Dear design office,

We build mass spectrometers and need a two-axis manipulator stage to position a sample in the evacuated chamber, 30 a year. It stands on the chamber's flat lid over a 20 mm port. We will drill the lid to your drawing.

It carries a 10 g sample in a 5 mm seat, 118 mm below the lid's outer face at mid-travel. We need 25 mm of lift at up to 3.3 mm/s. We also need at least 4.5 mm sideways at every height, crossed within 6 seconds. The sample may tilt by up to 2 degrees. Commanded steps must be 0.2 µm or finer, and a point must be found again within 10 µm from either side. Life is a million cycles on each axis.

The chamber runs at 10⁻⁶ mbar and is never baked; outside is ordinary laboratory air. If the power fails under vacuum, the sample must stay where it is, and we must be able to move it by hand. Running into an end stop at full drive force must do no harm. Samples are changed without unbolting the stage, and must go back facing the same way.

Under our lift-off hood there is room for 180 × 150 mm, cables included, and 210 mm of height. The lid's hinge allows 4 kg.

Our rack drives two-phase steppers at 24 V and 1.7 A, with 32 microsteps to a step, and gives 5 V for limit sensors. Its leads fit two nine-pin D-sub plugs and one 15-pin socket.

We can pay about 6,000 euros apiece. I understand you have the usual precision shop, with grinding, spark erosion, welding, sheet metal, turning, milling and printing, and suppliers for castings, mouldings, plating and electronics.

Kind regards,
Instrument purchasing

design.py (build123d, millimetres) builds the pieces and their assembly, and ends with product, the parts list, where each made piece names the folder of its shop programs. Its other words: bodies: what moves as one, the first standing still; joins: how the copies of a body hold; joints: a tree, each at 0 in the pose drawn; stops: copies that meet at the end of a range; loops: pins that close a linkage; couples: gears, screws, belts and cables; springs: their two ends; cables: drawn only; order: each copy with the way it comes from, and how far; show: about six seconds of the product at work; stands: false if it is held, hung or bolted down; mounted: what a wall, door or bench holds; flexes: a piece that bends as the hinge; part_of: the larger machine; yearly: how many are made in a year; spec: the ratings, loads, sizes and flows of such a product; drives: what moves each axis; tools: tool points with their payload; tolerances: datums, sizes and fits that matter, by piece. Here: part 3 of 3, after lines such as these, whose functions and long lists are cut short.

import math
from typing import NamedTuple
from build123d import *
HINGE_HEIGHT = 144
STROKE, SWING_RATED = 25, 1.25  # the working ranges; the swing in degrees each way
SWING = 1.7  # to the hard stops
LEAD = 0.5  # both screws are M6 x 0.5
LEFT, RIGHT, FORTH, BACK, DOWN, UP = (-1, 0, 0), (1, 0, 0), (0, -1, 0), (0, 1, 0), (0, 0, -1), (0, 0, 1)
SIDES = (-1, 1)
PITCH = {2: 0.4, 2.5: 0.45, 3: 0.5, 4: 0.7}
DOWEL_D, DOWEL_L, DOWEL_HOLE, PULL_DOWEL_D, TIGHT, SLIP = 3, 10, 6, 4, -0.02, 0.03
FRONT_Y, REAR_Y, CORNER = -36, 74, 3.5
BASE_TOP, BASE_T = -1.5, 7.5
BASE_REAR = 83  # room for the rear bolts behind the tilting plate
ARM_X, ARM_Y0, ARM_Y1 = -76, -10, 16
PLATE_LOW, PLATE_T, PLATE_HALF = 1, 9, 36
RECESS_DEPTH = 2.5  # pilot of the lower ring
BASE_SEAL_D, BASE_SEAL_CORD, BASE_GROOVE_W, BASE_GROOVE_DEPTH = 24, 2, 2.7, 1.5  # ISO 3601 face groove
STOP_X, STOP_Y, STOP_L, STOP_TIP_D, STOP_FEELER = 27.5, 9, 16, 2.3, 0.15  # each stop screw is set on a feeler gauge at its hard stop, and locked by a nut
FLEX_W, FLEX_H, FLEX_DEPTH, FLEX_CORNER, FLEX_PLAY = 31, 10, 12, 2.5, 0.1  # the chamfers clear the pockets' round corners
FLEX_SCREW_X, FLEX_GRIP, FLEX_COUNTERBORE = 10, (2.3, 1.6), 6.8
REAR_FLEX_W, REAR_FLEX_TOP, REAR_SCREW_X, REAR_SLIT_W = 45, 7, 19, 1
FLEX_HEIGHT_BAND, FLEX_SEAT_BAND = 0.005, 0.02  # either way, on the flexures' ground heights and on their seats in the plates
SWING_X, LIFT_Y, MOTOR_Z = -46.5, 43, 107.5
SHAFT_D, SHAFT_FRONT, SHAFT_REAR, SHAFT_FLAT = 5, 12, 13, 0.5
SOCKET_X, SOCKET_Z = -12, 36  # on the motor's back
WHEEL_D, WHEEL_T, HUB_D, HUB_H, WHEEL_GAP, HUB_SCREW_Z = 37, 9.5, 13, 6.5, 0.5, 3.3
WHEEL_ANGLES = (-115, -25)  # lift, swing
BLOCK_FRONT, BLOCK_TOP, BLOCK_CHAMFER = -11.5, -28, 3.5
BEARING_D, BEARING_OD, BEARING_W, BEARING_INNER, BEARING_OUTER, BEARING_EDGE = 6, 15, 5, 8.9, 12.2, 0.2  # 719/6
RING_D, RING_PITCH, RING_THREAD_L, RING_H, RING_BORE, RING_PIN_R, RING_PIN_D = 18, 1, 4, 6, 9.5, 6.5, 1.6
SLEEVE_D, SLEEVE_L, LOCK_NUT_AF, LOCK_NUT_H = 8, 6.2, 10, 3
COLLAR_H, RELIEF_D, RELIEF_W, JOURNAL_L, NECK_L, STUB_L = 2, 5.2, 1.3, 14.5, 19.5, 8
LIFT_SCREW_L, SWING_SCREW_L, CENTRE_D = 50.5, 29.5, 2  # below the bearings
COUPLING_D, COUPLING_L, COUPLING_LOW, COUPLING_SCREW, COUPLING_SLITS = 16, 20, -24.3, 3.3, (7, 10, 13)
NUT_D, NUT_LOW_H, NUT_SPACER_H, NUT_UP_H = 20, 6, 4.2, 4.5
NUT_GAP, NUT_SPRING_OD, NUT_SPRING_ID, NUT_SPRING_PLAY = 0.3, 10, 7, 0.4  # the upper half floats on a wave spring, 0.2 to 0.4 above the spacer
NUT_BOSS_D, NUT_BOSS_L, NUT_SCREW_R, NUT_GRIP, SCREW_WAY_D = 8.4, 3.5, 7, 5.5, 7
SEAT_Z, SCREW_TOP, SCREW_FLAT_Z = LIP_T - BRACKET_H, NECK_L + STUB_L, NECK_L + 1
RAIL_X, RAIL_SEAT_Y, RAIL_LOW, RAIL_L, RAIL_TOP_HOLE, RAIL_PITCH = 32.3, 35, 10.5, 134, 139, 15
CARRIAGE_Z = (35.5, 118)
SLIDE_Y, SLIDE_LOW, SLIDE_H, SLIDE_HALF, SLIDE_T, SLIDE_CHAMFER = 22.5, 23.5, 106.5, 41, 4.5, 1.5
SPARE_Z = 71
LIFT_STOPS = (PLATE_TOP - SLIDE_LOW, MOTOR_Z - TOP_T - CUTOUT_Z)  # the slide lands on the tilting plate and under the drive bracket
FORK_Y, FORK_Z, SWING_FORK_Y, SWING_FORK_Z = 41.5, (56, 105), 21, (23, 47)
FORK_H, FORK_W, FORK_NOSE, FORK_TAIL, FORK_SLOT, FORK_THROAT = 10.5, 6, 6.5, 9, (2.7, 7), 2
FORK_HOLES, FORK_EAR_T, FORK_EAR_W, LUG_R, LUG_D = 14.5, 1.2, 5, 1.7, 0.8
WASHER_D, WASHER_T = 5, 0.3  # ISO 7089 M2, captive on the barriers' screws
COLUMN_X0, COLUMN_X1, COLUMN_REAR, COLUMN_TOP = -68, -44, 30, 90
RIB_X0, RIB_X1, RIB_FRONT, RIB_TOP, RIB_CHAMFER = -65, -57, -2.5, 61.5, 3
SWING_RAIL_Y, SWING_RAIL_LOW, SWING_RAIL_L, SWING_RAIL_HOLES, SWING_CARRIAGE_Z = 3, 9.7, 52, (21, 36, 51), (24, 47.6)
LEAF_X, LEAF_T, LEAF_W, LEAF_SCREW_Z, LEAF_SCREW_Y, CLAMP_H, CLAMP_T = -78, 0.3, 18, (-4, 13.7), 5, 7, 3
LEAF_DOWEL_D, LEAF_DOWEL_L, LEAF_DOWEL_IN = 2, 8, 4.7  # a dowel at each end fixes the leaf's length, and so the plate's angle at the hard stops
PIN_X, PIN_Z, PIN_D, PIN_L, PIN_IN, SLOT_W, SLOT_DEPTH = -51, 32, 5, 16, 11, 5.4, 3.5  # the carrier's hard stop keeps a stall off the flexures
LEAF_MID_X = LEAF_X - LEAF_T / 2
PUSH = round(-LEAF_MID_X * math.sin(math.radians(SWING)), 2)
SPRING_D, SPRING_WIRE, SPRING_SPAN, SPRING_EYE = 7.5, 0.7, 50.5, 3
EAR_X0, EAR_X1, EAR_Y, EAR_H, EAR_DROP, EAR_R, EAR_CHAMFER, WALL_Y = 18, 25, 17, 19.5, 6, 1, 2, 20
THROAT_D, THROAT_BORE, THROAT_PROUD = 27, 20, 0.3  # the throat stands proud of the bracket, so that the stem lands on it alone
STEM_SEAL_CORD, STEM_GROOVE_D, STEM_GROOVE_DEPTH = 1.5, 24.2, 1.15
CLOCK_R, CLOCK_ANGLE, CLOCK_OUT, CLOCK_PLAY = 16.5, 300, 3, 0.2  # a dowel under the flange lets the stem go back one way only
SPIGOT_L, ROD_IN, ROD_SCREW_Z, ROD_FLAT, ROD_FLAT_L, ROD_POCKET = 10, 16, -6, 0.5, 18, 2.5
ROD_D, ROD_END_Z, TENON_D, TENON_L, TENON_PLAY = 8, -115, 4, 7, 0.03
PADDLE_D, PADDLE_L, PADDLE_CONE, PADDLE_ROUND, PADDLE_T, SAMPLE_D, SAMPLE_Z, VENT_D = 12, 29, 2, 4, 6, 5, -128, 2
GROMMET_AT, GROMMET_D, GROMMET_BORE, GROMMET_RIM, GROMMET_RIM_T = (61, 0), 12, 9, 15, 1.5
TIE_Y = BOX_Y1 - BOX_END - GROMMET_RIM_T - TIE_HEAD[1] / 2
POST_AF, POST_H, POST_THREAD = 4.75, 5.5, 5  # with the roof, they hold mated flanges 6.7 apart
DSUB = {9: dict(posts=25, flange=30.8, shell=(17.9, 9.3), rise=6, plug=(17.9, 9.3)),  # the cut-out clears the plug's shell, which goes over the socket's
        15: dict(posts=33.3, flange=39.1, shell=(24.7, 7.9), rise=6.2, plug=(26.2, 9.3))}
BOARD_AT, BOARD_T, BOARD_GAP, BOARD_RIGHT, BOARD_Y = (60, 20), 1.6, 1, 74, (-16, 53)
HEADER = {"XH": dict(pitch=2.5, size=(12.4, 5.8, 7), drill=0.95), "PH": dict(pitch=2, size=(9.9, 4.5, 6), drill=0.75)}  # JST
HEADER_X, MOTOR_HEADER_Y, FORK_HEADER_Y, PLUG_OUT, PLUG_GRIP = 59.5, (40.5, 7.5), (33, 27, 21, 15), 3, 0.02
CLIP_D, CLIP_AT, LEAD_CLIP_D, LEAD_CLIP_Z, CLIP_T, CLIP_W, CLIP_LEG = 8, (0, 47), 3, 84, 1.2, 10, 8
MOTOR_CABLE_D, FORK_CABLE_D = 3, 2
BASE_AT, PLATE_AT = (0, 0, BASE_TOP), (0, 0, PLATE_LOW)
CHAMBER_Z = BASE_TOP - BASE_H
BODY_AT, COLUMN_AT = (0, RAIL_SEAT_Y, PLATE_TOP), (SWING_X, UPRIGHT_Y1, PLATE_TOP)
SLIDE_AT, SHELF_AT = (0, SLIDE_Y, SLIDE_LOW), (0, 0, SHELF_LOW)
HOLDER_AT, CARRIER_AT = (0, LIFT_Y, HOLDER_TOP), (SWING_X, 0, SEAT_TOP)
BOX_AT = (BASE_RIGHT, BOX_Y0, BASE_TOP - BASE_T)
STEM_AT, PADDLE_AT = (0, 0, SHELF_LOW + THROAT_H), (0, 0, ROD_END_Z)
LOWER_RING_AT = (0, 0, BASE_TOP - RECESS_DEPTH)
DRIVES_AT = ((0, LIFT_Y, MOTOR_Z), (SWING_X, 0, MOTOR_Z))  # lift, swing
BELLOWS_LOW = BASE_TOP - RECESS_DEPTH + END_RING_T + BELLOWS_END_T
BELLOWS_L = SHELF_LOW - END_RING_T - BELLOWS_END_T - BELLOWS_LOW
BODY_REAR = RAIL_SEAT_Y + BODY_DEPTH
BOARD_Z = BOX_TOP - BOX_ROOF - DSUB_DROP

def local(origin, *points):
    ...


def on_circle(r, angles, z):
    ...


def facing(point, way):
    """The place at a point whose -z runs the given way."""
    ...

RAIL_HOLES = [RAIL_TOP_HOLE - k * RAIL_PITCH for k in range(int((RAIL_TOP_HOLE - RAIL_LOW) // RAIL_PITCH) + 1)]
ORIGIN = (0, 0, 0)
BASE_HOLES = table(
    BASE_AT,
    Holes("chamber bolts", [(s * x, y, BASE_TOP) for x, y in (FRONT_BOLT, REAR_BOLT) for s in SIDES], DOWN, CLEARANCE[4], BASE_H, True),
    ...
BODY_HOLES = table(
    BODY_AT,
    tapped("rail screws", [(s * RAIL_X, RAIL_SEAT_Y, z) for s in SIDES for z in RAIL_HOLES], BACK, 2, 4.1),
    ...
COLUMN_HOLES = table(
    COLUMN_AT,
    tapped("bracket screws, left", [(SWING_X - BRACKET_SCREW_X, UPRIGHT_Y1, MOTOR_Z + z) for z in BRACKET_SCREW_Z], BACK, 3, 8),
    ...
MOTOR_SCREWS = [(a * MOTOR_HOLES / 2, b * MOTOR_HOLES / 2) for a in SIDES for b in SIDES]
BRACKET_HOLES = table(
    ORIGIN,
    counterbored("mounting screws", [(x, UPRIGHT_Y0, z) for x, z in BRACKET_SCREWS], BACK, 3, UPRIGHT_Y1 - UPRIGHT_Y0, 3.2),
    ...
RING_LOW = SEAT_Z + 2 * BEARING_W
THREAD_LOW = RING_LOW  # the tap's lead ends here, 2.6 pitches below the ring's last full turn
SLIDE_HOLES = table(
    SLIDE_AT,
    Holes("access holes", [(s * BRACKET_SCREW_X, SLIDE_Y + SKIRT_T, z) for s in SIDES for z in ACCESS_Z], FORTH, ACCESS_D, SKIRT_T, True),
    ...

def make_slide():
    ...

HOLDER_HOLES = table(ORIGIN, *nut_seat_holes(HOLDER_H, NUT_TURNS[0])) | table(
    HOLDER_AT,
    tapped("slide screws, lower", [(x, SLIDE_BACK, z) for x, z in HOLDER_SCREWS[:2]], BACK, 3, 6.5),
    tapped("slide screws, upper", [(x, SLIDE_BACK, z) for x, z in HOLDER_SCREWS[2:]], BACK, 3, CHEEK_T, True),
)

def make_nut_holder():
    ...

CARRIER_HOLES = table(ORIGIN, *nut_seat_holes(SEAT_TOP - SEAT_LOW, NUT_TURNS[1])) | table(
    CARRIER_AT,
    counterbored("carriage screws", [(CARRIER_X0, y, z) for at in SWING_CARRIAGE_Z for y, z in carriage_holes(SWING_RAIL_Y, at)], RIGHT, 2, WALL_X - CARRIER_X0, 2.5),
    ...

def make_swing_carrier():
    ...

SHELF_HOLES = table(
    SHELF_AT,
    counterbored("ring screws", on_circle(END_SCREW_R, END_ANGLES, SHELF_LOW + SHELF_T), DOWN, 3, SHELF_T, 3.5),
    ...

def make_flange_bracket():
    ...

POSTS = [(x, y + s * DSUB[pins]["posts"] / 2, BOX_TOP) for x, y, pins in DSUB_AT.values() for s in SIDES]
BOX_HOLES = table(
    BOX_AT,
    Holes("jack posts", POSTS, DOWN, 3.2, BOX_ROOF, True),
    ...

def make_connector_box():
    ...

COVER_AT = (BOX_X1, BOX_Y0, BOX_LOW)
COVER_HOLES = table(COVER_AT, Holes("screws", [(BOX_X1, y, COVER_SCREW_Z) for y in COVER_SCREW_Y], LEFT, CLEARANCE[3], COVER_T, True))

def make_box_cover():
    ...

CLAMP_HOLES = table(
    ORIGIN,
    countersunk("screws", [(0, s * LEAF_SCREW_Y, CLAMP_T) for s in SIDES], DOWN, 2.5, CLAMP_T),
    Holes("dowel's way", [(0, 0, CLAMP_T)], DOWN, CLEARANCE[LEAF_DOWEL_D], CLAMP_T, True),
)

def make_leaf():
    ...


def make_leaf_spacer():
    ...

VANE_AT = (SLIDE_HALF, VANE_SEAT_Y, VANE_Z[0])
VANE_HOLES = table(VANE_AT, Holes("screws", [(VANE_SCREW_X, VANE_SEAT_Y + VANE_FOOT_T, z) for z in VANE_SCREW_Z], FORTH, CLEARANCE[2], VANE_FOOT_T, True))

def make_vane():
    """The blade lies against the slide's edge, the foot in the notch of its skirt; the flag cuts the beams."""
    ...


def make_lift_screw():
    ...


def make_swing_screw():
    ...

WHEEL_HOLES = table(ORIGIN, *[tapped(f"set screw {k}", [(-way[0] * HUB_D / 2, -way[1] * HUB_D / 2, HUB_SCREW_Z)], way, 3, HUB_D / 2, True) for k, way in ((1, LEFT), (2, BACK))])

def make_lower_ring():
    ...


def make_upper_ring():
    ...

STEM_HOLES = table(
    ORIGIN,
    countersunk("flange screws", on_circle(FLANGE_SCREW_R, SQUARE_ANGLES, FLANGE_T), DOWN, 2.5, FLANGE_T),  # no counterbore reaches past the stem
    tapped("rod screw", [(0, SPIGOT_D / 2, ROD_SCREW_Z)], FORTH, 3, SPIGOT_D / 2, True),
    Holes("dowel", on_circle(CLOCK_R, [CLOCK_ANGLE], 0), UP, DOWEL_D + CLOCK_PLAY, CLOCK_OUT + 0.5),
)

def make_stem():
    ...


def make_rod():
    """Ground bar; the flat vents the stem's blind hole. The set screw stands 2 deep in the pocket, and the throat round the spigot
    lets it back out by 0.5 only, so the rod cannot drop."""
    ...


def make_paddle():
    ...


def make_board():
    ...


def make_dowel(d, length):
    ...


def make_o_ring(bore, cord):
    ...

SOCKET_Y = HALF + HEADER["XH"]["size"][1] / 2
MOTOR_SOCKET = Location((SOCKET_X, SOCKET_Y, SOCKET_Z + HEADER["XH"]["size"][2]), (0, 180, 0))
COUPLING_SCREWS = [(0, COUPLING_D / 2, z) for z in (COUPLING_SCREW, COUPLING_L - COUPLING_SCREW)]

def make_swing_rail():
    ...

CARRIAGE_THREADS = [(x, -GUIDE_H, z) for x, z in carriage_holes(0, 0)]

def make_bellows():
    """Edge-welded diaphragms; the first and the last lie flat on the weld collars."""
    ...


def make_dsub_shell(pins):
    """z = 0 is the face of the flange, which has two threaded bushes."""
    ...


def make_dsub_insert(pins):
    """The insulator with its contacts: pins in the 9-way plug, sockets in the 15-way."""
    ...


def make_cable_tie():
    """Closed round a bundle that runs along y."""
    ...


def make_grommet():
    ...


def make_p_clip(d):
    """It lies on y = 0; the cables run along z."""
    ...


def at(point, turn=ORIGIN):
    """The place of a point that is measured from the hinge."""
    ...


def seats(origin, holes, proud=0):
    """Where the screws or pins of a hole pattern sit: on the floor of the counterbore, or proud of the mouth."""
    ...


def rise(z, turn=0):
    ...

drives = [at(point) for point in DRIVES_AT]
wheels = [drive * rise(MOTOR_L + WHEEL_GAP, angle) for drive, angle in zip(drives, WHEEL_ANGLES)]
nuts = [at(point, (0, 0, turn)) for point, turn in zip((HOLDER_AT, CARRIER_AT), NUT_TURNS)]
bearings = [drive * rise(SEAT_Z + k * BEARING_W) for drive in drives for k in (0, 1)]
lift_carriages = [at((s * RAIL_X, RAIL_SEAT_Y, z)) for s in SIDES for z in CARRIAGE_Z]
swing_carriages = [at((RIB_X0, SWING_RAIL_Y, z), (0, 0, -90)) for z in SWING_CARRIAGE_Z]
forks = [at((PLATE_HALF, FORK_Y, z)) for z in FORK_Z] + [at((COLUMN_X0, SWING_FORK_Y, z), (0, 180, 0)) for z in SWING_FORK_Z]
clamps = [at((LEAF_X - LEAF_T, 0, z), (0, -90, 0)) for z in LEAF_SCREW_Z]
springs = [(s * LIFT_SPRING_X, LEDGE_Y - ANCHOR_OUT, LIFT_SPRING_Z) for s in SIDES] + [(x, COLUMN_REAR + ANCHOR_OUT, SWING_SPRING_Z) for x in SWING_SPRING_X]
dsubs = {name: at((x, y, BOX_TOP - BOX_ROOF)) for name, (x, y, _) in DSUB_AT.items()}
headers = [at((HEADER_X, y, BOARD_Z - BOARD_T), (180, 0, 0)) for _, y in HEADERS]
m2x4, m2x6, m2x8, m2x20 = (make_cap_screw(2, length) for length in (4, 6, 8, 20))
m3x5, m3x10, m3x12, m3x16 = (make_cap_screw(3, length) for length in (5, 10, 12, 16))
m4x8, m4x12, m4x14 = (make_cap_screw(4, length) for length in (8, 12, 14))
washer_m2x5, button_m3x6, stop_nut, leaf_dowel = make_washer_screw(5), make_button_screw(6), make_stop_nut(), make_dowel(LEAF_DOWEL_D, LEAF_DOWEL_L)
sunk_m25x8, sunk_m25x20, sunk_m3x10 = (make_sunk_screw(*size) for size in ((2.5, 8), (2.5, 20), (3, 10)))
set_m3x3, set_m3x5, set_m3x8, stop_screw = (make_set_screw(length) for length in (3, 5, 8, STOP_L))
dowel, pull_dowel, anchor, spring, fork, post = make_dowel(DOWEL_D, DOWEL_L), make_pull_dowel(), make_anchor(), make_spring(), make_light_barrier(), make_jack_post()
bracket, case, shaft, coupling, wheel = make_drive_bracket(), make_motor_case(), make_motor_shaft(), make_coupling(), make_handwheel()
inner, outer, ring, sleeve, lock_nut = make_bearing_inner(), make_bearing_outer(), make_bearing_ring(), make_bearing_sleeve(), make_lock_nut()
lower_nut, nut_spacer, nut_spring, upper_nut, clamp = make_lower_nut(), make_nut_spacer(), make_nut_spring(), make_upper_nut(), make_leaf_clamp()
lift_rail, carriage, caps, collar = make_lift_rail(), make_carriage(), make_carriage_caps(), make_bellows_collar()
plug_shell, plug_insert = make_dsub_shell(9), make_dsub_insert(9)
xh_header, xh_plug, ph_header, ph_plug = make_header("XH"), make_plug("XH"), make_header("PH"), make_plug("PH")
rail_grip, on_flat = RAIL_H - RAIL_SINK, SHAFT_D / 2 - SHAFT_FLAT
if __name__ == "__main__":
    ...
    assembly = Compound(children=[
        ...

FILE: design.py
        *[place * dowel for origin, holes in ((BODY_AT, BODY_HOLES), (COLUMN_AT, COLUMN_HOLES)) for place in seats(origin, holes["foot dowels"], -DOWEL_L / 2)],  # Foot dowel
        *[drive * bracket for drive in drives],  # Drive bracket
        *[place * m3x16 for drive in drives for place in seats(drive, BRACKET_HOLES["mounting screws"])],  # Bracket screw
        *[place * pull_dowel for drive in drives for place in seats(drive, BRACKET_HOLES["dowels"], -DOWEL_L / 2)],  # Bracket dowel
        *[drive * case for drive in drives],  # Motor
        *[drive * shaft for drive in drives],  # Motor shaft
        *[place * m3x10 for drive in drives for place in seats(drive, BRACKET_HOLES["motor screws"])],  # Motor screw
        *[place * wheel for place in wheels],  # Handwheel
        *[seat * set_m3x3 for place in wheels for holes in WHEEL_HOLES.values() for seat in seats(place, holes, SHAFT_D / 2 + 3 - HUB_D / 2)],  # Handwheel screw
        *[drive * rise(COUPLING_LOW) * coupling for drive in drives],  # Coupling
        *[drive * rise(COUPLING_LOW) * facing((0, on_flat + 5, z), FORTH) * set_m3x5 for drive in drives for _, _, z in COUPLING_SCREWS],  # Coupling screw
        *[place * inner for place in bearings],  # Bearing inner ring
        *[place * outer for place in bearings],  # Bearing outer ring
        *[drive * rise(RING_LOW) * ring for drive in drives],  # Bearing ring
        *[drive * rise(RING_LOW) * sleeve for drive in drives],  # Bearing sleeve
        *[drive * rise(RING_LOW + SLEEVE_L, 35) * lock_nut for drive in drives],  # Lock nut
        drives[0] * rise(SEAT_Z) * make_lift_screw(),  # Lift screw-1
        drives[1] * rise(SEAT_Z) * make_swing_screw(),  # Swing screw-1
        *[place * lower_nut for place in nuts],  # Lower nut
        *[place * rise(NUT_LOW_H) * nut_spacer for place in nuts],  # Nut spacer
        *[place * rise(NUT_LOW_H) * nut_spring for place in nuts],  # Nut spring
        *[place * rise(NUT_LOW_H + NUT_SPACER_H + NUT_GAP) * upper_nut for place in nuts],  # Upper nut

        *[place * m2x20 for place in seats(HOLDER_AT, HOLDER_HOLES["nut screws"]) + seats(CARRIER_AT, CARRIER_HOLES["nut screws"])],  # Nut screw
        *[at((s * RAIL_X, RAIL_SEAT_Y, RAIL_LOW)) * lift_rail for s in SIDES],  # Lift rail
        *[place * carriage for place in lift_carriages],  # Lift carriage
        *[place * caps for place in lift_carriages],  # Lift carriage caps
        at((RIB_X0, SWING_RAIL_Y, SWING_RAIL_LOW), (0, 0, -90)) * make_swing_rail(),  # Swing rail-1
        *[place * carriage for place in swing_carriages],  # Swing carriage
        *[place * caps for place in swing_carriages],  # Swing carriage caps
        *[place * m2x6 for place in seats(BODY_AT, BODY_HOLES["rail screws"], rail_grip) + seats(COLUMN_AT, COLUMN_HOLES["rail screws"], rail_grip)],  # Rail screw
        at(SLIDE_AT) * make_slide(),  # Slide-1
        *[place * m2x4 for place in seats(SLIDE_AT, SLIDE_HOLES["carriage screws"])],  # Slide screw
        at(HOLDER_AT) * make_nut_holder(),  # Nut holder-1
        *[place * sunk_m3x10 for place in seats(SLIDE_AT, SLIDE_HOLES["holder screws"])],  # Holder screw
        at(VANE_AT) * make_vane(),  # Vane-1
        *[place * m2x8 for place in seats(VANE_AT, VANE_HOLES["screws"])],  # Vane screw
        at(CARRIER_AT) * make_swing_carrier(),  # Swing carrier-1
        seats(COLUMN_AT, COLUMN_HOLES["stop pin"], -PIN_IN)[0] * make_dowel(PIN_D, PIN_L),  # Stop pin-1
        *[place * m2x6 for place in seats(CARRIER_AT, CARRIER_HOLES["carriage screws"])],  # Carrier screw
        at((LEAF_X, 0, sum(LEAF_SCREW_Z) / 2), (0, -90, 0)) * make_leaf(),  # Leaf-1
        at((ARM_X, 0, LEAF_SCREW_Z[0]), (0, -90, 0)) * make_leaf_spacer(),  # Leaf spacer-1
        *[seats(origin, holes["leaf dowel"], -LEAF_DOWEL_IN)[0] * leaf_dowel for origin, holes in ((BASE_AT, BASE_HOLES), (CARRIER_AT, CARRIER_HOLES))],  # Leaf dowel
        *[place * clamp for place in clamps],  # Leaf clamp
        *[seat * sunk_m25x8 for place in clamps for seat in seats(place, CLAMP_HOLES["screws"])],  # Leaf screw
        *[place * fork for place in forks],  # Light barrier
        *[place * washer_m2x5 for place in seats(BODY_AT, BODY_HOLES["barrier screws"], FORK_EAR_T) + seats(COLUMN_AT, COLUMN_HOLES["barrier screws"], FORK_EAR_T)],  # Barrier screw
        *[place * anchor for origin, holes in ((BODY_AT, BODY_HOLES), (SLIDE_AT, SLIDE_HOLES), (BASE_AT, BASE_HOLES), (COLUMN_AT, COLUMN_HOLES)) for place in seats(origin, holes["anchors"])],  # Spring anchor
        *[at(point) * spring for point in springs],  # Preload spring
        at(SHELF_AT) * make_flange_bracket(),  # Flange bracket-1
        *[place * m3x10 for place in seats(SLIDE_AT, SLIDE_HOLES["bracket screws"], SLIDE_Y - EAR_Y)],  # Ear screw
        *[place * dowel for place in seats(SHELF_AT, SHELF_HOLES["dowels"], -DOWEL_HOLE)],  # Flange bracket dowel
        seats(SHELF_AT, SHELF_HOLES["stem dowel"], CLOCK_OUT - DOWEL_L)[0] * dowel,  # Stem dowel-1
        at((0, 0, BASE_TOP - RECESS_DEPTH - BASE_GROOVE_DEPTH / 2)) * make_o_ring(BASE_SEAL_D, BASE_SEAL_CORD),  # Base seal-1
        at(LOWER_RING_AT) * make_lower_ring(),  # Lower ring-1
        *[place * m3x5 for place in seats(BASE_AT, BASE_HOLES["ring screws"])],  # Lower ring screw
        at((0, 0, BELLOWS_LOW)) * make_bellows(),  # Bellows-1
        *[at((0, 0, z), (turn, 0, 0)) * collar for z, turn in ((BELLOWS_LOW, 180), (BELLOWS_LOW + BELLOWS_L, 0))],  # Bellows collar
        at(SHELF_AT) * make_upper_ring(),  # Upper ring-1
        *[place * m3x10 for place in seats(SHELF_AT, SHELF_HOLES["ring screws"])],  # Upper ring screw
        at(STEM_AT) * rise(-STEM_GROOVE_DEPTH / 2) * make_o_ring(THROAT_BORE, STEM_SEAL_CORD),  # Stem seal-1
        at(STEM_AT) * make_stem(),  # Stem-1
        *[place * sunk_m25x20 for place in seats(STEM_AT, STEM_HOLES["flange screws"])],  # Stem screw
        at(PADDLE_AT) * make_rod(),  # Rod-1
        at(STEM_AT) * facing((0, ROD_D / 2 - ROD_POCKET + 8, ROD_SCREW_Z), FORTH) * set_m3x8,  # Rod screw-1
        at(PADDLE_AT) * make_paddle(),  # Paddle-1
        at(BOX_AT) * make_connector_box(),  # Connector box-1
        *[place * m3x12 for place in seats(BOX_AT, BOX_HOLES["base screws"])],  # Box screw
        *[place * dowel for place in seats(BASE_AT, BASE_HOLES["box dowels"], -DOWEL_L / 2)],  # Box dowel
        at(COVER_AT) * make_box_cover(),  # Box cover-1
        *[place * button_m3x6 for place in seats(COVER_AT, COVER_HOLES["screws"])],  # Cover screw
        at((*BOARD_AT, BOARD_Z), (180, 0, 0)) * make_board(),  # Board-1
        *[dsubs[name] * plug_shell for name in ("lift", "swing")],  # Motor connector
        *[dsubs[name] * plug_insert for name in ("lift", "swing")],  # Motor connector insert
        dsubs["sensors"] * make_dsub_shell(15),  # Sensor connector-1
        dsubs["sensors"] * make_dsub_insert(15),  # Sensor connector insert-1
        *[at(point) * post for point in POSTS],  # Jack post
        *[place * xh_header for place in headers[:2]],  # Motor header
        *[place * xh_plug for place in headers[:2] + [drive * MOTOR_SOCKET for drive in drives]],  # Motor plug
        *[place * ph_header for place in headers[2:]],  # Sensor header
        *[place * ph_plug for place in headers[2:]],  # Sensor plug
        seats(BOX_AT, BOX_HOLES["grommet"])[0] * make_grommet(),  # Grommet-1
        at((GROMMET_AT[0], TIE_Y, GROMMET_AT[1])) * make_cable_tie(),  # Cable tie-1
        at((CLIP_AT[0], BODY_REAR, CLIP_AT[1])) * make_p_clip(CLIP_D),  # Harness clip-1
        at((SWING_X + SOCKET_X, COLUMN_REAR, LEAD_CLIP_Z)) * make_p_clip(LEAD_CLIP_D),  # Lead clip-1
        *[place * m4x8 for place in seats(BODY_AT, BODY_HOLES["clip screw"], 2 * CLIP_T) + seats(COLUMN_AT, COLUMN_HOLES["clip screw"], 2 * CLIP_T)],  # Clip screw
    ])


# ---------------------------------------------------------------- product

def copies(name, first, last=None):
    return [f"{name}-{k}" for k in range(first, (last or first) + 1)]


def spot(point):
    return [round(point[0], 2), round(point[1], 2), round(point[2] + HINGE_HEIGHT, 2)]


def thread(male, d, pitch, start, end):
    return {"male": male, "d": d, "pitch": pitch, "from": list(start), "to": list(end)}


def made(folder, material, finish, holes=None, threads=()):
    planned = [thread(False, h.thread, PITCH[h.thread], mouth, Vector(mouth) + Vector(h.way) * h.thread_depth) for h in (holes or {}).values() if h.thread for mouth in h.mouths]
    return {"folder": folder, "material": material, "finish": finish, **({"threads": [*planned, *threads]} if threads else {})}


def bought(name, material, finish, grams, **more):
    return {"bought": name, "material": material, "finish": finish, "grams": grams, **more}


def screw_threads(length):
    return [thread(True, BEARING_D, LEAD, (0, 0, -length), (0, 0, -COLLAR_H - RELIEF_W)), thread(True, BEARING_D, LEAD, (0, 0, JOURNAL_L), (0, 0, NECK_L))]


ALU, STEEL, VACUUM_STEEL, TITANIUM = "aluminium 6061-T6", "stainless steel 304", "stainless steel 316", "titanium grade 5"
PALE_BRONZE, PALE_BRASS, YELLOW_ZINC = "#b4a878 bronze", "#c4b888 brass", "#d4d2ac zinc steel"
SCREW_FINISH = {"ISO4762": YELLOW_ZINC, "Rail screw": "stainless steel", "Stem screw": "blackened steel", "Handwheel screw": "blackened steel"}
MOTOR = "NEMA 17 stepper motor 42 x 48, 0.9 deg, shafts cut to 12 and 13, 0.44 N m, 1.7 A"
LIFT_GUIDE, SWING_GUIDE = (f"profile rail and two carriages, miniature 7, {length} long, 0.98 kN" for length in (RAIL_L, SWING_RAIL_L))
BEARING = "angular contact ball bearing 719/6, 6 x 15 x 5, ground for back-to-back preload"
# With the swing's angle and offset counted, the worst fold works as at a length of 13.5 to 42 in the rated range, and 11.8 to 43.5 at the stops.
BELLOWS = "edge-welded bellows 42 x 20 with weld cuffs, 316L, 30 convolutions, free length 36, working length 11 to 44, 1 N/mm"
DE9, DA15 = "D-sub plug DE-9, straight pins, 5 A", "D-sub socket DA-15, straight pins, 5 A"
carriage_threads = [thread(False, 2, 0.4, p, (p[0], p[1] + 2.5, p[2])) for p in CARRIAGE_THREADS]


def dsub_threads(pins):
    return [thread(False, 3, 0.5, (0, s * DSUB[pins]["posts"] / 2, 0), (0, s * DSUB[pins]["posts"] / 2, -4)) for s in SIDES]


pieces = {
    "Base plate": made("base_plate", STEEL, "stainless steel"),
    "Tilting plate": made("tilting_plate", STEEL, "stainless steel"),
    # Both flexures are annealed Ti-6Al-4V: their webs also carry the lift's stall force when the paddle is blocked.
    "Flexure": made("flexure", TITANIUM, "titanium"),
    "Rear flexure": made("rear_flexure", TITANIUM, "titanium"),
    "Stage body": made("stage_body", ALU, "aluminium"),
    "Swing column": made("swing_column", ALU, "aluminium"),
    "Drive bracket": made("drive_bracket", ALU, "aluminium", BRACKET_HOLES, [thread(False, RING_D, RING_PITCH, (0, 0, BLOCK_TOP), (0, 0, THREAD_LOW))]),
    "Slide": made("slide", ALU, "aluminium"),
    "Nut holder": made("nut_holder", ALU, "aluminium"),
    "Swing carrier": made("swing_carrier", ALU, "aluminium"),
    "Flange bracket": made("flange_bracket", ALU, "aluminium"),
    "Connector box": made("connector_box", ALU, "aluminium"),
    "Box cover": made("box_cover", "aluminium 5052-H32", "aluminium"),
    "Leaf": made("leaf", "stainless spring steel 301", "stainless steel") | {"flexible": True},
    "Leaf clamp": made("leaf_clamp", STEEL, "stainless steel"),
    "Leaf spacer": made("leaf_spacer", STEEL, "stainless steel"),
    "Vane": made("vane", ALU, "aluminium"),
    "Lift screw": made("lift_screw", "alloy steel 42CrMo4", "ground steel", None, screw_threads(LIFT_SCREW_L)),
    "Swing screw": made("swing_screw", "alloy steel 42CrMo4", "ground steel", None, screw_threads(SWING_SCREW_L)),
    "Lower nut": made("lower_nut", "phosphor bronze", PALE_BRONZE, None, [thread(False, BEARING_D, LEAD, (0, 0, NUT_LOW_H), (0, 0, -NUT_BOSS_L))]),
    "Upper nut": made("upper_nut", "phosphor bronze", PALE_BRONZE, None, [thread(False, BEARING_D, LEAD, (0, 0, NUT_UP_H), ORIGIN)]),
    "Nut spacer": made("nut_spacer", "brass C360", PALE_BRASS),
    "Bearing ring": made("bearing_ring", "stainless steel 303", "stainless steel", None, [thread(True, RING_D, RING_PITCH, (0, 0, RING_H - RING_THREAD_L), (0, 0, RING_H))]),
    "Bearing sleeve": made("bearing_sleeve", "stainless steel 303", "stainless steel"),
    "Handwheel": made("handwheel", ALU, "#dcbe28 anodised aluminium"),
    "Lower ring": made("lower_ring", VACUUM_STEEL, "stainless steel"),
    "Upper ring": made("upper_ring", VACUUM_STEEL, "stainless steel"),
    "Stem": made("stem", VACUUM_STEEL, "stainless steel"),
    "Rod": made("rod", VACUUM_STEEL, "stainless steel"),
    "Paddle": made("paddle", VACUUM_STEEL, "stainless steel"),
    "Board": made("board", "FR4", "green plastic"),
    "Motor": bought(MOTOR, "laminated steel", "black paint", 340, threads=[thread(False, 3, 0.5, (x, y, 0), (x, y, 4.5)) for x, y in MOTOR_SCREWS]),
    "Motor shaft": bought(MOTOR, "stainless steel 303", "ground steel", 11),
    "Coupling": bought("slit coupling 16 x 20, bores 5 and 5, set screws, 1 N m", "stainless steel", "stainless steel", 24,
                       threads=[thread(False, 3, 0.5, p, (0, SHAFT_D / 2, p[2])) for p in COUPLING_SCREWS]),
    "Bearing inner ring": bought(BEARING, "bearing steel", "ground steel", 1.3),
    "Bearing outer ring": bought(BEARING, "bearing steel", "ground steel", 2.6),
    "Lift rail": bought(LIFT_GUIDE, "bearing steel", "ground steel", 29),
    "Lift carriage": bought(LIFT_GUIDE, "bearing steel", "ground steel", 9, threads=carriage_threads),
    "Lift carriage caps": bought(LIFT_GUIDE, "acetal", "#3a6088 plastic", 1),
    "Swing rail": bought(SWING_GUIDE, "bearing steel", "ground steel", 12),
    "Swing carriage": bought(SWING_GUIDE, "bearing steel", "ground steel", 9, threads=carriage_threads),
    "Swing carriage caps": bought(SWING_GUIDE, "acetal", "#3a6088 plastic", 1),
    "Bellows": bought(BELLOWS, VACUUM_STEEL, "blackened steel", 40, flexible=True),
    "Bellows collar": bought(BELLOWS, VACUUM_STEEL, "blackened steel", 5),
    "Preload spring": bought("extension spring 0.7 x 7.5 x 36, stainless, 0.2 N/mm", "stainless spring steel 301", "stainless steel", 2.3),
    "Nut spring": bought("crest-to-crest wave spring, bore 10, shaft 7, stainless, free length 8, 35 N at 4.5", "stainless spring steel 301", "stainless steel", 0.3),
    "Spring anchor": bought("grooved pin with neck DIN 1469 3x14", "stainless steel", "stainless steel", 0.7),
    "Stop pin": bought("hardened dowel pin 5 m6 x 16, steel, ISO 8734", "hardened steel, 60 HRC", "ground steel", 2.5),
    "Bracket dowel": bought("pull dowel 4 m6 x 10, M3 socket, DIN 7979", "hardened steel, 60 HRC", "ground steel", 0.8),
    "Base seal": {"bought": f"ORING {BASE_SEAL_D}x{BASE_SEAL_CORD}", "material": "rubber FKM"},
    "Chamber seal": {"bought": f"ORING {BASE_SEAL_D}x{BASE_SEAL_CORD}", "material": "rubber FKM"},
    "Chamber bolt": {"bought": "ISO4762 M4x14", "finish": "stainless steel", "hosted": True},
    "Stem seal": {"bought": f"ORING {THROAT_BORE}x{STEM_SEAL_CORD}", "material": "rubber FKM"},
    "Light barrier": bought("fork light barrier, slot 4.3, infrared LED 20 mA and phototransistor, slotted ears, solder lugs", "polycarbonate", "#555555 plastic", 1.2),
    "Barrier screw": bought("socket cap screw M2x5 with captive washer, ISO 10644", "steel", "blackened steel", 0.3, threads=[thread(True, 2, PITCH[2], ORIGIN, (0, 0, WASHER_T - 5))]),
    "Motor connector": bought(DE9, "steel", YELLOW_ZINC, 4, threads=dsub_threads(9)),
    "Motor connector insert": bought(DE9, "PBT", "#b5a642 plastic", 2),
    "Sensor connector": bought(DA15, "steel", YELLOW_ZINC, 5, threads=dsub_threads(15)),
    "Sensor connector insert": bought(DA15, "PBT", "light grey plastic", 4),
    "Jack post": bought("D-sub jack post, M3 stud, 4-40 UNC socket", "steel", YELLOW_ZINC, 0.8, threads=[thread(True, 3, 0.5, ORIGIN, (0, 0, -POST_THREAD))]),
    "Motor header": bought("JST XH header, 4 pins, 3 A", "PA66", "white plastic", 0.4),
    "Motor plug": bought("JST XH plug, 4 contacts, 3 A", "PA66", "white plastic", 0.3),
    "Sensor header": bought("JST PH header, 4 pins, 2 A", "PA66", "white plastic", 0.3),
    "Sensor plug": bought("JST PH plug, 4 contacts, 2 A", "PA66", "white plastic", 0.2),
    "Grommet": bought("rubber grommet 12 x 9 for a 6.5 mm wall", "rubber", "black rubber", 0.8),
    "Cable tie": bought("cable tie 2.5 x 100, nylon, 80 N", "PA66", "white plastic", 0.3, flexible=True),
    "Harness clip": bought("nylon P-clip 8 mm, 10 wide, M4", "nylon", "black plastic", 0.8),
    "Lead clip": bought("nylon P-clip 3 mm, 10 wide, M4", "nylon", "black plastic", 0.5),
    **{name: {"bought": size, "finish": SCREW_FINISH.get(name) or SCREW_FINISH.get(size.split()[0], "stainless steel")} for size, names in {
        "ISO4762 M2x4": ["Slide screw"], "ISO4762 M2x6": ["Rail screw", "Carrier screw"], "ISO4762 M2x8": ["Vane screw"],
        "ISO4762 M2x20": ["Nut screw"], "ISO4762 M3x5": ["Upper flexure screw", "Lower ring screw"], "ISO4762 M3x10": ["Ear screw", "Upper ring screw", "Motor screw"],
        "ISO4762 M3x12": ["Box screw"], "ISO4762 M3x16": ["Bracket screw"], "ISO4762 M4x8": ["Clip screw"], "ISO4762 M4x12": ["Foot screw"],
        "ISO10642 M2.5x8": ["Leaf screw"], "ISO10642 M2.5x20": ["Stem screw"],
        "ISO7380 M3x6": ["Lower flexure screw", "Cover screw"], "ISO10642 M3x10": ["Holder screw"],
        "ISO4026 M3x3": ["Handwheel screw"], "ISO4026 M3x5": ["Coupling screw"], "ISO4026 M3x8": ["Rod screw"], f"ISO4026 M3x{STOP_L}": ["Stop screw"],
        "ISO4032 M3": ["Stop nut"], "ISO4035 M6x0.5": ["Lock nut"], "ISO2338 2x8": ["Leaf dowel"],
        "ISO2338 3x10": ["Foot dowel", "Flange bracket dowel", "Box dowel", "Stem dowel", "Chamber dowel"]}.items() for name in names},
}


def held(band, *faces):
    """Plane faces, each given by a point on it, that lie within a band of their place."""
    return {"features": [{"at": list(face), "place": band} for face in faces]}


# What the two flexures and their four seats differ in height or lean, the screws force into the upright webs.
# So each flexure is ground parallel and to its height, and both seats of a plate are finished in one set-up.
front_seat, rear_seat = (0, FRONT_Y + FLEX_DEPTH / 2), (0, REAR_Y - FLEX_DEPTH / 2)
tolerances = {
    "Flexure": held(FLEX_HEIGHT_BAND, (FLEX_SCREW_X, FLEX_DEPTH / 4, FLEX_H / 2)),
    "Rear flexure": held(FLEX_HEIGHT_BAND, (REAR_SCREW_X, FLEX_DEPTH / 4, REAR_FLEX_TOP)),
    "Base plate": held(FLEX_SEAT_BAND, *local(BASE_AT, (*front_seat, -FLEX_H / 2), (*rear_seat, -FLEX_H / 2))),
    "Tilting plate": held(FLEX_SEAT_BAND, *local(PLATE_AT, (*front_seat, FLEX_H / 2), (*rear_seat, REAR_FLEX_TOP))),
}


def drive_unit(k, screw):
    """The copies of one drive: what stands still on the tilting plate, and what turns."""
    pair = (2 * k - 1, 2 * k)
    still = [f"Drive bracket-{k}", f"Motor-{k}", f"Bearing ring-{k}", f"Motor plug-{k + 2}", *copies("Bearing outer ring", *pair), *copies("Bracket dowel", *pair),
             *copies("Motor screw", 4 * k - 3, 4 * k), *copies("Bracket screw", 4 * k - 3, 4 * k)]
    turning = [screw, f"Motor shaft-{k}", f"Handwheel-{k}", f"Coupling-{k}", f"Bearing sleeve-{k}", f"Lock nut-{k}",
               *copies("Bearing inner ring", *pair), *copies("Handwheel screw", *pair), *copies("Coupling screw", *pair)]
    return still, turning


def nut_unit(k):
    return [f"Lower nut-{k}", f"Nut spacer-{k}", f"Nut spring-{k}", f"Upper nut-{k}", *copies("Nut screw", 3 * k - 2, 3 * k)]


def put(names, way=None, travel=20):
    step = {"put": [names] if isinstance(names, str) else names}
    return step | ({"from": list(way), "travel": travel} if way else {})


def drive_steps(k, screw):
    """A drive is built on the bench. The lower nut is run up against the spring until 0.2 to 0.4 is left above the spacer and the holes line up.
    Ring, lock nut and set screws get thread locker."""
    pair = (2 * k - 1, 2 * k)
    motor = [put([f"Motor-{k}", f"Motor shaft-{k}"]), put(f"Coupling-{k}", DOWN), put(f"Coupling screw-{2 * k}", BACK),
             put(f"Handwheel-{k}", UP), put(f"Handwheel screw-{2 * k - 1}", on_circle(1, [WHEEL_ANGLES[k - 1]], 0)[0]),
             put(f"Handwheel screw-{2 * k}", on_circle(1, [WHEEL_ANGLES[k - 1] - 90], 0)[0])]
    return [{"group": f"motor {k}", "steps": motor},
            {"group": f"drive {k}", "steps": [
                put(f"Drive bracket-{k}"), *[put([f"Bearing inner ring-{n}", f"Bearing outer ring-{n}"], UP, 50) for n in pair], put(f"Bearing ring-{k}", UP, 40),
                put(screw, DOWN, 35), put(f"Bearing sleeve-{k}", UP, 40), put(f"Lock nut-{k}", UP, 35), put(f"@motor {k}", UP, 30),
                put(copies("Motor screw", 4 * k - 3, 4 * k), DOWN, 50), put(f"Coupling screw-{2 * k - 1}", BACK),
                *[put(f"{name}-{k}", DOWN, 50) for name in ("Upper nut", "Nut spring", "Nut spacer", "Lower nut")]]}]


def run_on(name, count, travel):
    """Carriages are run on from the top once their rail is screwed down."""
    return [put([f"{name} carriage-{k}", f"{name} carriage caps-{k}"], UP, travel) for k in range(1, count + 1)]


(lift_still, lift_turning), (swing_still, swing_turning) = drive_unit(1, "Lift screw-1"), drive_unit(2, "Swing screw-1")
LIFT_RAIL_SCREWS = 2 * len(RAIL_HOLES)
ALL_RAIL_SCREWS = LIFT_RAIL_SCREWS + len(SWING_RAIL_HOLES)

order = [
    *drive_steps(1, "Lift screw-1"),
    *drive_steps(2, "Swing screw-1"),
    {"group": "slide", "steps": [
        put("Slide-1"), put(copies("Spring anchor", 3, 4), BACK), put(copies("Preload spring", 1, 2), BACK), put("Vane-1", BACK), put(copies("Vane screw", 1, 2), BACK)]},
    {"group": "flange bracket", "steps": [put("Flange bracket-1"), put(copies("Flange bracket dowel", 1, 2), BACK), put("Stem dowel-1", UP)]},
    # Rails and carriages are pushed against their reference edges as they are screwed down; the left carriages follow their rail.
    # The springs come in hanging on the slide, and their lower pins go through the eyes from the front, in the open gap under it.
    # Each nut is screwed down last, with its slide at the top of the travel.
    {"group": "lift stage", "steps": [
        put("Stage body-1"), put(copies("Bracket dowel", 1, 2), FORTH, 35), put(copies("Foot dowel", 1, 2), DOWN),
        put(copies("Lift rail", 1, 2), FORTH), put(copies("Rail screw", 1, LIFT_RAIL_SCREWS), FORTH), *run_on("Lift", 4, 125),
        put(copies("Light barrier", 1, 2), RIGHT), put(copies("Barrier screw", 1, 4), RIGHT),
        put("@drive 1", FORTH, 60), put(copies("Bracket screw", 1, 4), FORTH, 40),
        put("@slide", FORTH, 30), put(copies("Slide screw", 1, 16), FORTH), put(copies("Spring anchor", 1, 2), FORTH, 25),
        put("Nut holder-1", DOWN, 35), put(copies("Holder screw", 1, 4), FORTH), put(copies("Nut screw", 1, 3), DOWN, 40),
        put("@flange bracket", FORTH), put(copies("Ear screw", 1, 4), FORTH, 50)]},
    {"group": "carrier", "steps": [put("Swing carrier-1"), put("Leaf dowel-2", LEFT)]},
    {"group": "swing stage", "steps": [
        put("Swing column-1"), put(copies("Bracket dowel", 3, 4), FORTH, 30), put(copies("Foot dowel", 3, 4), DOWN), put(copies("Spring anchor", 7, 8), BACK),
        put("Swing rail-1", LEFT), put(copies("Rail screw", LIFT_RAIL_SCREWS + 1, ALL_RAIL_SCREWS), LEFT), *run_on("Swing", 2, 80),
        put(copies("Light barrier", 3, 4), LEFT), put(copies("Barrier screw", 5, 8), LEFT),
        put("@drive 2", FORTH, 50), put(copies("Bracket screw", 5, 8), FORTH, 40),
        put("@carrier", DOWN, 60), put(copies("Carrier screw", 1, 8), LEFT), put("Stop pin-1", BACK, 30), put(copies("Nut screw", 4, 6), DOWN, 40)]},
    {"group": "upper works", "steps": [
        put("Tilting plate-1"), put(["Flexure-1", "Rear flexure-1"], DOWN), put(copies("Upper flexure screw", 1, 4), UP),
        put("@lift stage", UP, 20), put(copies("Foot screw", 1, 4), DOWN), put("@swing stage", UP, 20), put(copies("Foot screw", 5, 6), DOWN)]},
    {"group": "bellows", "steps": [put("Lower ring-1"), put(["Bellows-1", *copies("Bellows collar", 1, 2)], UP), put("Upper ring-1", UP)]},
    {"group": "probe", "steps": [put("Rod-1"), put("Paddle-1", DOWN), put("Stem-1", UP, 25), put("Rod screw-1", BACK)]},
    {"group": "board", "steps": [
        put("Board-1"), *[put([f"Motor connector-{k}", f"Motor connector insert-{k}"], UP) for k in (1, 2)], put(["Sensor connector-1", "Sensor connector insert-1"], UP),
        put([*copies("Motor header", 1, 2), *copies("Sensor header", 1, 4)], DOWN)]},
    put("Base plate-1"), put(copies("Box dowel", 1, 2), RIGHT), put(copies("Chamber dowel", 1, 2), DOWN), put(copies("Spring anchor", 5, 6), BACK),
    put("Leaf dowel-1", LEFT), put("Base seal-1", UP),
    put(copies("Chamber bolt", 1, 4), UP),  # the front pair stays in the base from here on; the flange bracket guides their key clear of the bellows
    put("@bellows", UP), put(copies("Lower ring screw", 1, 4), DOWN),
    # The front flexure is screwed to the base first; the rear one finds its own place in its pocket, and is tightened last.
    put("@upper works", UP, 60), put(copies("Lower flexure screw", 1, 2), DOWN), put(copies("Lower flexure screw", 3, 4), DOWN), put(copies("Upper ring screw", 1, 4), UP),
    # The handwheel brings the carrier to where the leaf slips over both dowels.
    put("Leaf spacer-1", LEFT), put("Leaf-1", LEFT), put(copies("Leaf clamp", 1, 2), LEFT), put(copies("Leaf screw", 1, 4), LEFT),
    put(copies("Preload spring", 3, 4), BACK),
    # The carrier is wound onto its pin, each way; there the low stop screw is set on the feeler gauge and locked. So the pin always lands first,
    # by 0.3 degrees, and the screws guard the webs only while the leaf is off.
    put(copies("Stop screw", 1, 2), UP), put(copies("Stop nut", 1, 2), UP),
    put("Stem seal-1", UP), put("@probe", UP, 320), put(copies("Stem screw", 1, 4), UP),
    put("Connector box-1", RIGHT), put(copies("Box screw", 1, 2), RIGHT, 50), put("Grommet-1", BACK),
    put("@board", DOWN, 50), put(copies("Jack post", 1, 6), UP),
    put([*copies("Motor plug", 1, 2), *copies("Sensor plug", 1, 4)], DOWN, 30), put(copies("Motor plug", 3, 4), DOWN, 12), put("Cable tie-1") | {"in_place": "tied"},
    put(["Harness clip-1", "Lead clip-1"], BACK), put(copies("Clip screw", 1, 2), BACK),
    # Each barrier is set live: its slide is wound back from the hard stop, by one turn (lift) or 0.64 of a turn (swing), and the barrier is slid
    # until it just switches. Its outer screw is tightened there, the inner one at mid-travel.
    put("Box cover-1", RIGHT, 40), put(copies("Cover screw", 1, 2), RIGHT), put("Chamber seal-1", DOWN, 150),
]

BOW_R, BOW_Y, BOW_Z = 15, BASE_REAR + 5, -3  # the slack bow from the box to the stage, which crosses the hinge line
CLIP_Y = BODY_REAR + CLIP_T + CLIP_D / 2
LANE_SPREAD, LANE_SAG, LANE_END_Y = (3.5, 1.5), 0.5, 44  # in the box the bundle fans out and passes the plugs on both sides


def cable(d, kind, header_y, u, w, onward):
    """From its plug on the board through grommet, bow and clip; (u, w) is its place in the bundle."""
    x, z = GROMMET_AT
    start = BOARD_Z - BOARD_T - HEADER[kind]["size"][2] - PLUG_OUT
    if header_y + 3 * d > LANE_END_Y:
        lane = [(HEADER_X, header_y + 3 * d, z - LANE_SAG)]
    else:
        lane_x, lane_z = HEADER_X + LANE_SPREAD[0] * u, z + LANE_SPREAD[1] * w - LANE_SAG
        lane = [(lane_x, y, lane_z) for y in (header_y + math.hypot(lane_x - HEADER_X, start - lane_z), LANE_END_Y)]
    route = [
        ("base", (HEADER_X, header_y, start), DOWN), *[("base", point, BACK) for point in lane],
        ("base", (x + u, TIE_Y, z + w), BACK), ("base", (x + u, BOW_Y - BOW_R, z + w), BACK), ("base", (x - BOW_R, BOW_Y + u, z + w), LEFT),
        ("base", (CLIP_AT[0] + BOW_R, BOW_Y + u, BOW_Z + w), LEFT), ("tilt", (CLIP_AT[0] + w, BOW_Y + u - 6, BOW_Z + 1.3 * BOW_R), (0, -0.7, 1)),
        *[("tilt", (CLIP_AT[0] + w, CLIP_Y + u, CLIP_AT[1] + s * CLIP_W / 2), UP) for s in SIDES], *[("tilt", *step) for step in onward]]
    return {"d": d, "finish": "black rubber", "through": [[body, spot(point), list(way)] for body, point, way in route]}


def to_motor(drive):
    x, y = drive[0] + SOCKET_X, drive[1] + SOCKET_Y
    return [((x, y, MOTOR_Z + SOCKET_Z - PLUG_OUT - below), UP) for below in (10, 0)]

def to_lift_fork(z):
    x, y = PLATE_HALF + FORK_H / 2, FORK_Y + FORK_TAIL
    return [((16, CLIP_Y + 1, max(z - 12, CLIP_AT[1] + 14)), (1, 0, 1 if z > SPARE_Z else -0.2)), ((x - 9, y + 11, z - 2), (1, -0.9, 0)), ((x, y, z), (0.4, -1, 0))]


def to_swing_fork(z, lane):
    x, y = COLUMN_X0 - FORK_H / 2, SWING_FORK_Y + FORK_TAIL
    return [((-12, CLIP_Y + lane, CLIP_AT[1] + 14), LEFT), ((-45, 61, (z + CLIP_AT[1] + 14) / 2 + 3), (-1, -0.4, (z - 60) / 45)), ((x, y + 6, z), FORTH), ((x, y, z), FORTH)]


lead_x, lead_y = SWING_X + SOCKET_X, COLUMN_REAR + CLIP_T + LEAD_CLIP_D / 2
to_lead_clip = [((-13, CLIP_Y + 2, CLIP_AT[1] + 18), LEFT), ((-47, 48, CLIP_AT[1] + 18), (-1, -1.2, 0)), *[((lead_x, lead_y, LEAD_CLIP_Z + s * CLIP_W / 2), UP) for s in SIDES]]

# The controller stands apart; its stop circuit cuts both drivers, and the screws then hold by themselves.
# 24 V, 2 x 1.7 A: lift driver, through Motor connector-1 and Motor header-1, cable 1, to Motor-1.
# 24 V, 2 x 1.7 A: swing driver, through Motor connector-2 and Motor header-2, cable 2, to Motor-2.
# 5 V, 70 mA: from the controller through Sensor connector-1 to the board, which feeds the LEDs and pulls up the outputs;
#   cables 3 and 4 reach Light barrier-1 and -2 (lift), 5 and 6 Light barrier-3 and -4 (swing).
# The lift's beams are set to go dark at +-13, between the working range of +-12.5 and the stops at +-13.5, and stay dark to the stops.
# The swing's beams are set to go dark at +-1.47 degrees, between the working range and the stops.
# Each rail is fused in the controller. There is no brake, encoder or fan.
cables = [
    cable(MOTOR_CABLE_D, "XH", MOTOR_HEADER_Y[0], -1.55, 0, to_motor(DRIVES_AT[0])),
    cable(MOTOR_CABLE_D, "XH", MOTOR_HEADER_Y[1], 1.55, 0, to_lead_clip + to_motor(DRIVES_AT[1])),
    *[cable(FORK_CABLE_D, "PH", y, s * 1.05, 2.55, to_lift_fork(z)) for y, s, z in zip(FORK_HEADER_Y[:2], SIDES, FORK_Z)],
    *[cable(FORK_CABLE_D, "PH", y, s * 1.05, -2.55, to_swing_fork(z, s * 1.05)) for y, s, z in zip(FORK_HEADER_Y[2:], SIDES, SWING_FORK_Z)],
]

product = {
    "name": "Two-axis vacuum sample manipulator",
    "yearly": 30,
    "pieces": pieces,
    "tolerances": tolerances,
    "bodies": {
        "base": ["Base plate-1"],
        "tilt": ["Tilting plate-1", "Stage body-1", "Swing column-1", "Swing rail-1", "Stop pin-1", "Harness clip-1", "Lead clip-1", *lift_still, *swing_still,
                 *copies("Upper flexure screw", 1, 4), *copies("Stop screw", 1, 2), *copies("Stop nut", 1, 2), *copies("Foot screw", 1, 6), *copies("Foot dowel", 1, 4), *copies("Lift rail", 1, 2),
                 *copies("Rail screw", 1, ALL_RAIL_SCREWS), *copies("Light barrier", 1, 4), *copies("Barrier screw", 1, 8), *copies("Spring anchor", 1, 2),
                 *copies("Spring anchor", 7, 8), *copies("Clip screw", 1, 2)],
        "slide": ["Slide-1", "Nut holder-1", "Vane-1", "Flange bracket-1", "Upper ring-1", "Bellows collar-2", "Stem seal-1", "Stem-1", "Rod-1", "Rod screw-1", "Paddle-1", *nut_unit(1),
                  *copies("Lift carriage", 1, 4), *copies("Lift carriage caps", 1, 4), *copies("Slide screw", 1, 16), *copies("Holder screw", 1, 4), *copies("Vane screw", 1, 2),
                  *copies("Spring anchor", 3, 4), *copies("Ear screw", 1, 4), *copies("Flange bracket dowel", 1, 2), "Stem dowel-1", *copies("Upper ring screw", 1, 4), *copies("Stem screw", 1, 4)],
        "carrier": ["Swing carrier-1", "Leaf clamp-2", "Leaf dowel-2", *nut_unit(2), *copies("Swing carriage", 1, 2), *copies("Swing carriage caps", 1, 2), *copies("Carrier screw", 1, 8),
                    *copies("Leaf screw", 3, 4)],
        "link": ["Leaf-1"],
        "lift rotor": lift_turning,
        "swing rotor": swing_turning,
    },
    "joins": [
        ["Paddle-1", "Rod-1", "weld"],  # by laser, round the shoulder; the tenon only centres it
        ["Stop pin-1", "Swing column-1", "press"],
        ["Leaf dowel-1", "Base plate-1", "press"], ["Leaf dowel-2", "Swing carrier-1", "press"],
        ["Chamber seal-1", "Base plate-1", "press"],  # stretched onto its groove's inner wall
        *[[pin, "Base plate-1", "press"] for pin in copies("Box dowel", 1, 2) + copies("Chamber dowel", 1, 2) + copies("Spring anchor", 5, 6)],
        *[[pin, "Stage body-1", "press"] for pin in copies("Bracket dowel", 1, 2) + copies("Foot dowel", 1, 2) + copies("Spring anchor", 1, 2)],
        *[[pin, "Swing column-1", "press"] for pin in copies("Bracket dowel", 3, 4) + copies("Foot dowel", 3, 4) + copies("Spring anchor", 7, 8)],
        *[[pin, "Slide-1", "press"] for pin in copies("Spring anchor", 3, 4)],
        *[[pin, "Flange bracket-1", "press"] for pin in [*copies("Flange bracket dowel", 1, 2), "Stem dowel-1"]],
        # By laser through each ring's bore, cuff to lip: the seam lies on the vacuum side, and the lap behind it is open to the air.
        # A jig holds the two rings' screw holes in line meanwhile.
        ["Bellows collar-1", "Lower ring-1", "weld"], ["Bellows collar-2", "Upper ring-1", "weld"],
        *[[part, "Board-1", "solder"] for part in [*copies("Motor connector insert", 1, 2), "Sensor connector insert-1", *copies("Motor header", 1, 2), *copies("Sensor header", 1, 4)]],
        *[[f"Motor plug-{k}", f"Motor header-{k}", "press"] for k in (1, 2)],
        *[[f"Motor plug-{k + 2}", f"Motor-{k}", "press"] for k in (1, 2)],
        *[[f"Sensor plug-{k}", f"Sensor header-{k}", "press"] for k in (1, 2, 3, 4)],
    ],
    "joints": [
        {"name": "swing", "type": "hinge", "on": "base", "moves": "tilt", "at": spot(ORIGIN), "axis": BACK, "range": [-SWING, SWING], "flexes": "Flexure-1"},
        {"name": "lift", "type": "slide", "on": "tilt", "moves": "slide", "at": spot((0, RAIL_SEAT_Y, sum(CARRIAGE_Z) / 2)), "axis": UP, "range": list(LIFT_STOPS)},
        {"name": "push", "type": "slide", "on": "tilt", "moves": "carrier", "at": spot((RIB_X0, SWING_RAIL_Y, SWING_RAIL_HOLES[1])), "axis": UP, "range": [-PUSH, PUSH]},
        {"name": "link", "type": "hinge", "on": "base", "moves": "link", "at": spot((LEAF_MID_X, 0, LEAF_SCREW_Z[0] + CLAMP_H / 2)), "axis": BACK, "range": [-3, 3], "flexes": "Leaf-1"},
        {"name": "lift rotor", "type": "hinge", "on": "tilt", "moves": "lift rotor", "at": spot((0, LIFT_Y, MOTOR_Z + SEAT_Z + BEARING_W)), "axis": UP},
        {"name": "swing rotor", "type": "hinge", "on": "tilt", "moves": "swing rotor", "at": spot((SWING_X, 0, MOTOR_Z + SEAT_Z + BEARING_W)), "axis": UP},
    ],
    "loops": [{"between": ["link", "carrier"], "at": spot((LEAF_MID_X, 0, LEAF_SCREW_Z[1] - CLAMP_H / 2)), "axis": BACK}],
    "couples": [
        {"follows": "lift rotor", "drive": "lift", "ratio": -360 / LEAD, "between": ["Lift screw-1", "Lower nut-1"]},
        {"follows": "swing rotor", "drive": "push", "ratio": -360 / LEAD, "between": ["Swing screw-1", "Lower nut-2"]},
        {"follows": "lift rotor", "drive": "lift", "ratio": -360 / LEAD, "between": ["Lift screw-1", "Upper nut-1"]},
        {"follows": "swing rotor", "drive": "push", "ratio": -360 / LEAD, "between": ["Swing screw-1", "Upper nut-2"]},
    ],
    "stops": [
        *[{"joint": "lift", "at": end, "between": ["Slide-1", piece]} for end, piece in zip(LIFT_STOPS, ("Tilting plate-1", "Drive bracket-1"))],
        *[{"joint": "push", "at": s * PUSH, "between": ["Swing carrier-1", "Stop pin-1"]} for s in SIDES],
    ],
    "springs": [
        {"copy": "Bellows-1", "from": ["base", spot((0, 0, BELLOWS_LOW))], "to": ["slide", spot((0, 0, BELLOWS_LOW + BELLOWS_L))]},
        *[{"copy": f"Preload spring-{k + 1}", "from": [low, spot((x, y, z))], "to": [high, spot((x, y, z + SPRING_SPAN))]}
          for k, ((x, y, z), (low, high)) in enumerate(zip(springs, [("tilt", "slide")] * 2 + [("base", "tilt")] * 2))],
    ],
    "drives": [  # either screw stalls at about 930 N, which the stops bear
        {"joint": "swing", "by": ["Motor-2", "Motor shaft-2"], "rated": 3, "peak": 12, "speed": 0.5},
        {"joint": "lift", "by": ["Motor-1", "Motor shaft-1"], "rated": 150, "peak": 400, "speed": 3.3},
    ],
    "tools": [{"on": "Paddle-1", "at": spot((0, 0, SAMPLE_Z)), "payload_kg": 0.01}],
    "cables": cables,
    "order": order,
    "show": [
        {"move": {"lift": -STROKE / 2}, "seconds": 1}, {"move": {"swing": SWING_RATED}, "seconds": 0.7}, {"move": {"lift": 0, "swing": -SWING_RATED}, "seconds": 1.3},
        {"move": {"lift": STROKE / 2, "swing": SWING_RATED}, "seconds": 1.3}, {"move": {"swing": -SWING_RATED}, "seconds": 1}, {"move": {"lift": 0, "swing": 0}, "seconds": 1},
    ],
    "stands": False,
    "mounted": ["Base plate-1"],
    "part_of": "sample chamber of a mass spectrometer",
    "spec": {
        "grams": 3000,
        "volts": 24,
        "flows": [{"of": "air", "bar": 1, "in": spot((0, ROD_D, BELLOWS_LOW + BELLOWS_L / 2)), "out": spot((0, ROD_D, CHAMBER_Z + 1))}],  # the bar is outside, the vacuum inside
        "mates": [["Drive bracket-1", "NEMA 17"], ["Drive bracket-2", "NEMA 17"]],
        "loads": [{"on": "Stem-1", "newtons": 90, "way": DOWN}],  # the air's pressure on the bellows
        "work": [{"drive": "lift rotor", "by": "motor", "out": "lift", "travel": STROKE, "newtons": 150, "rated": 440}],
    },
}
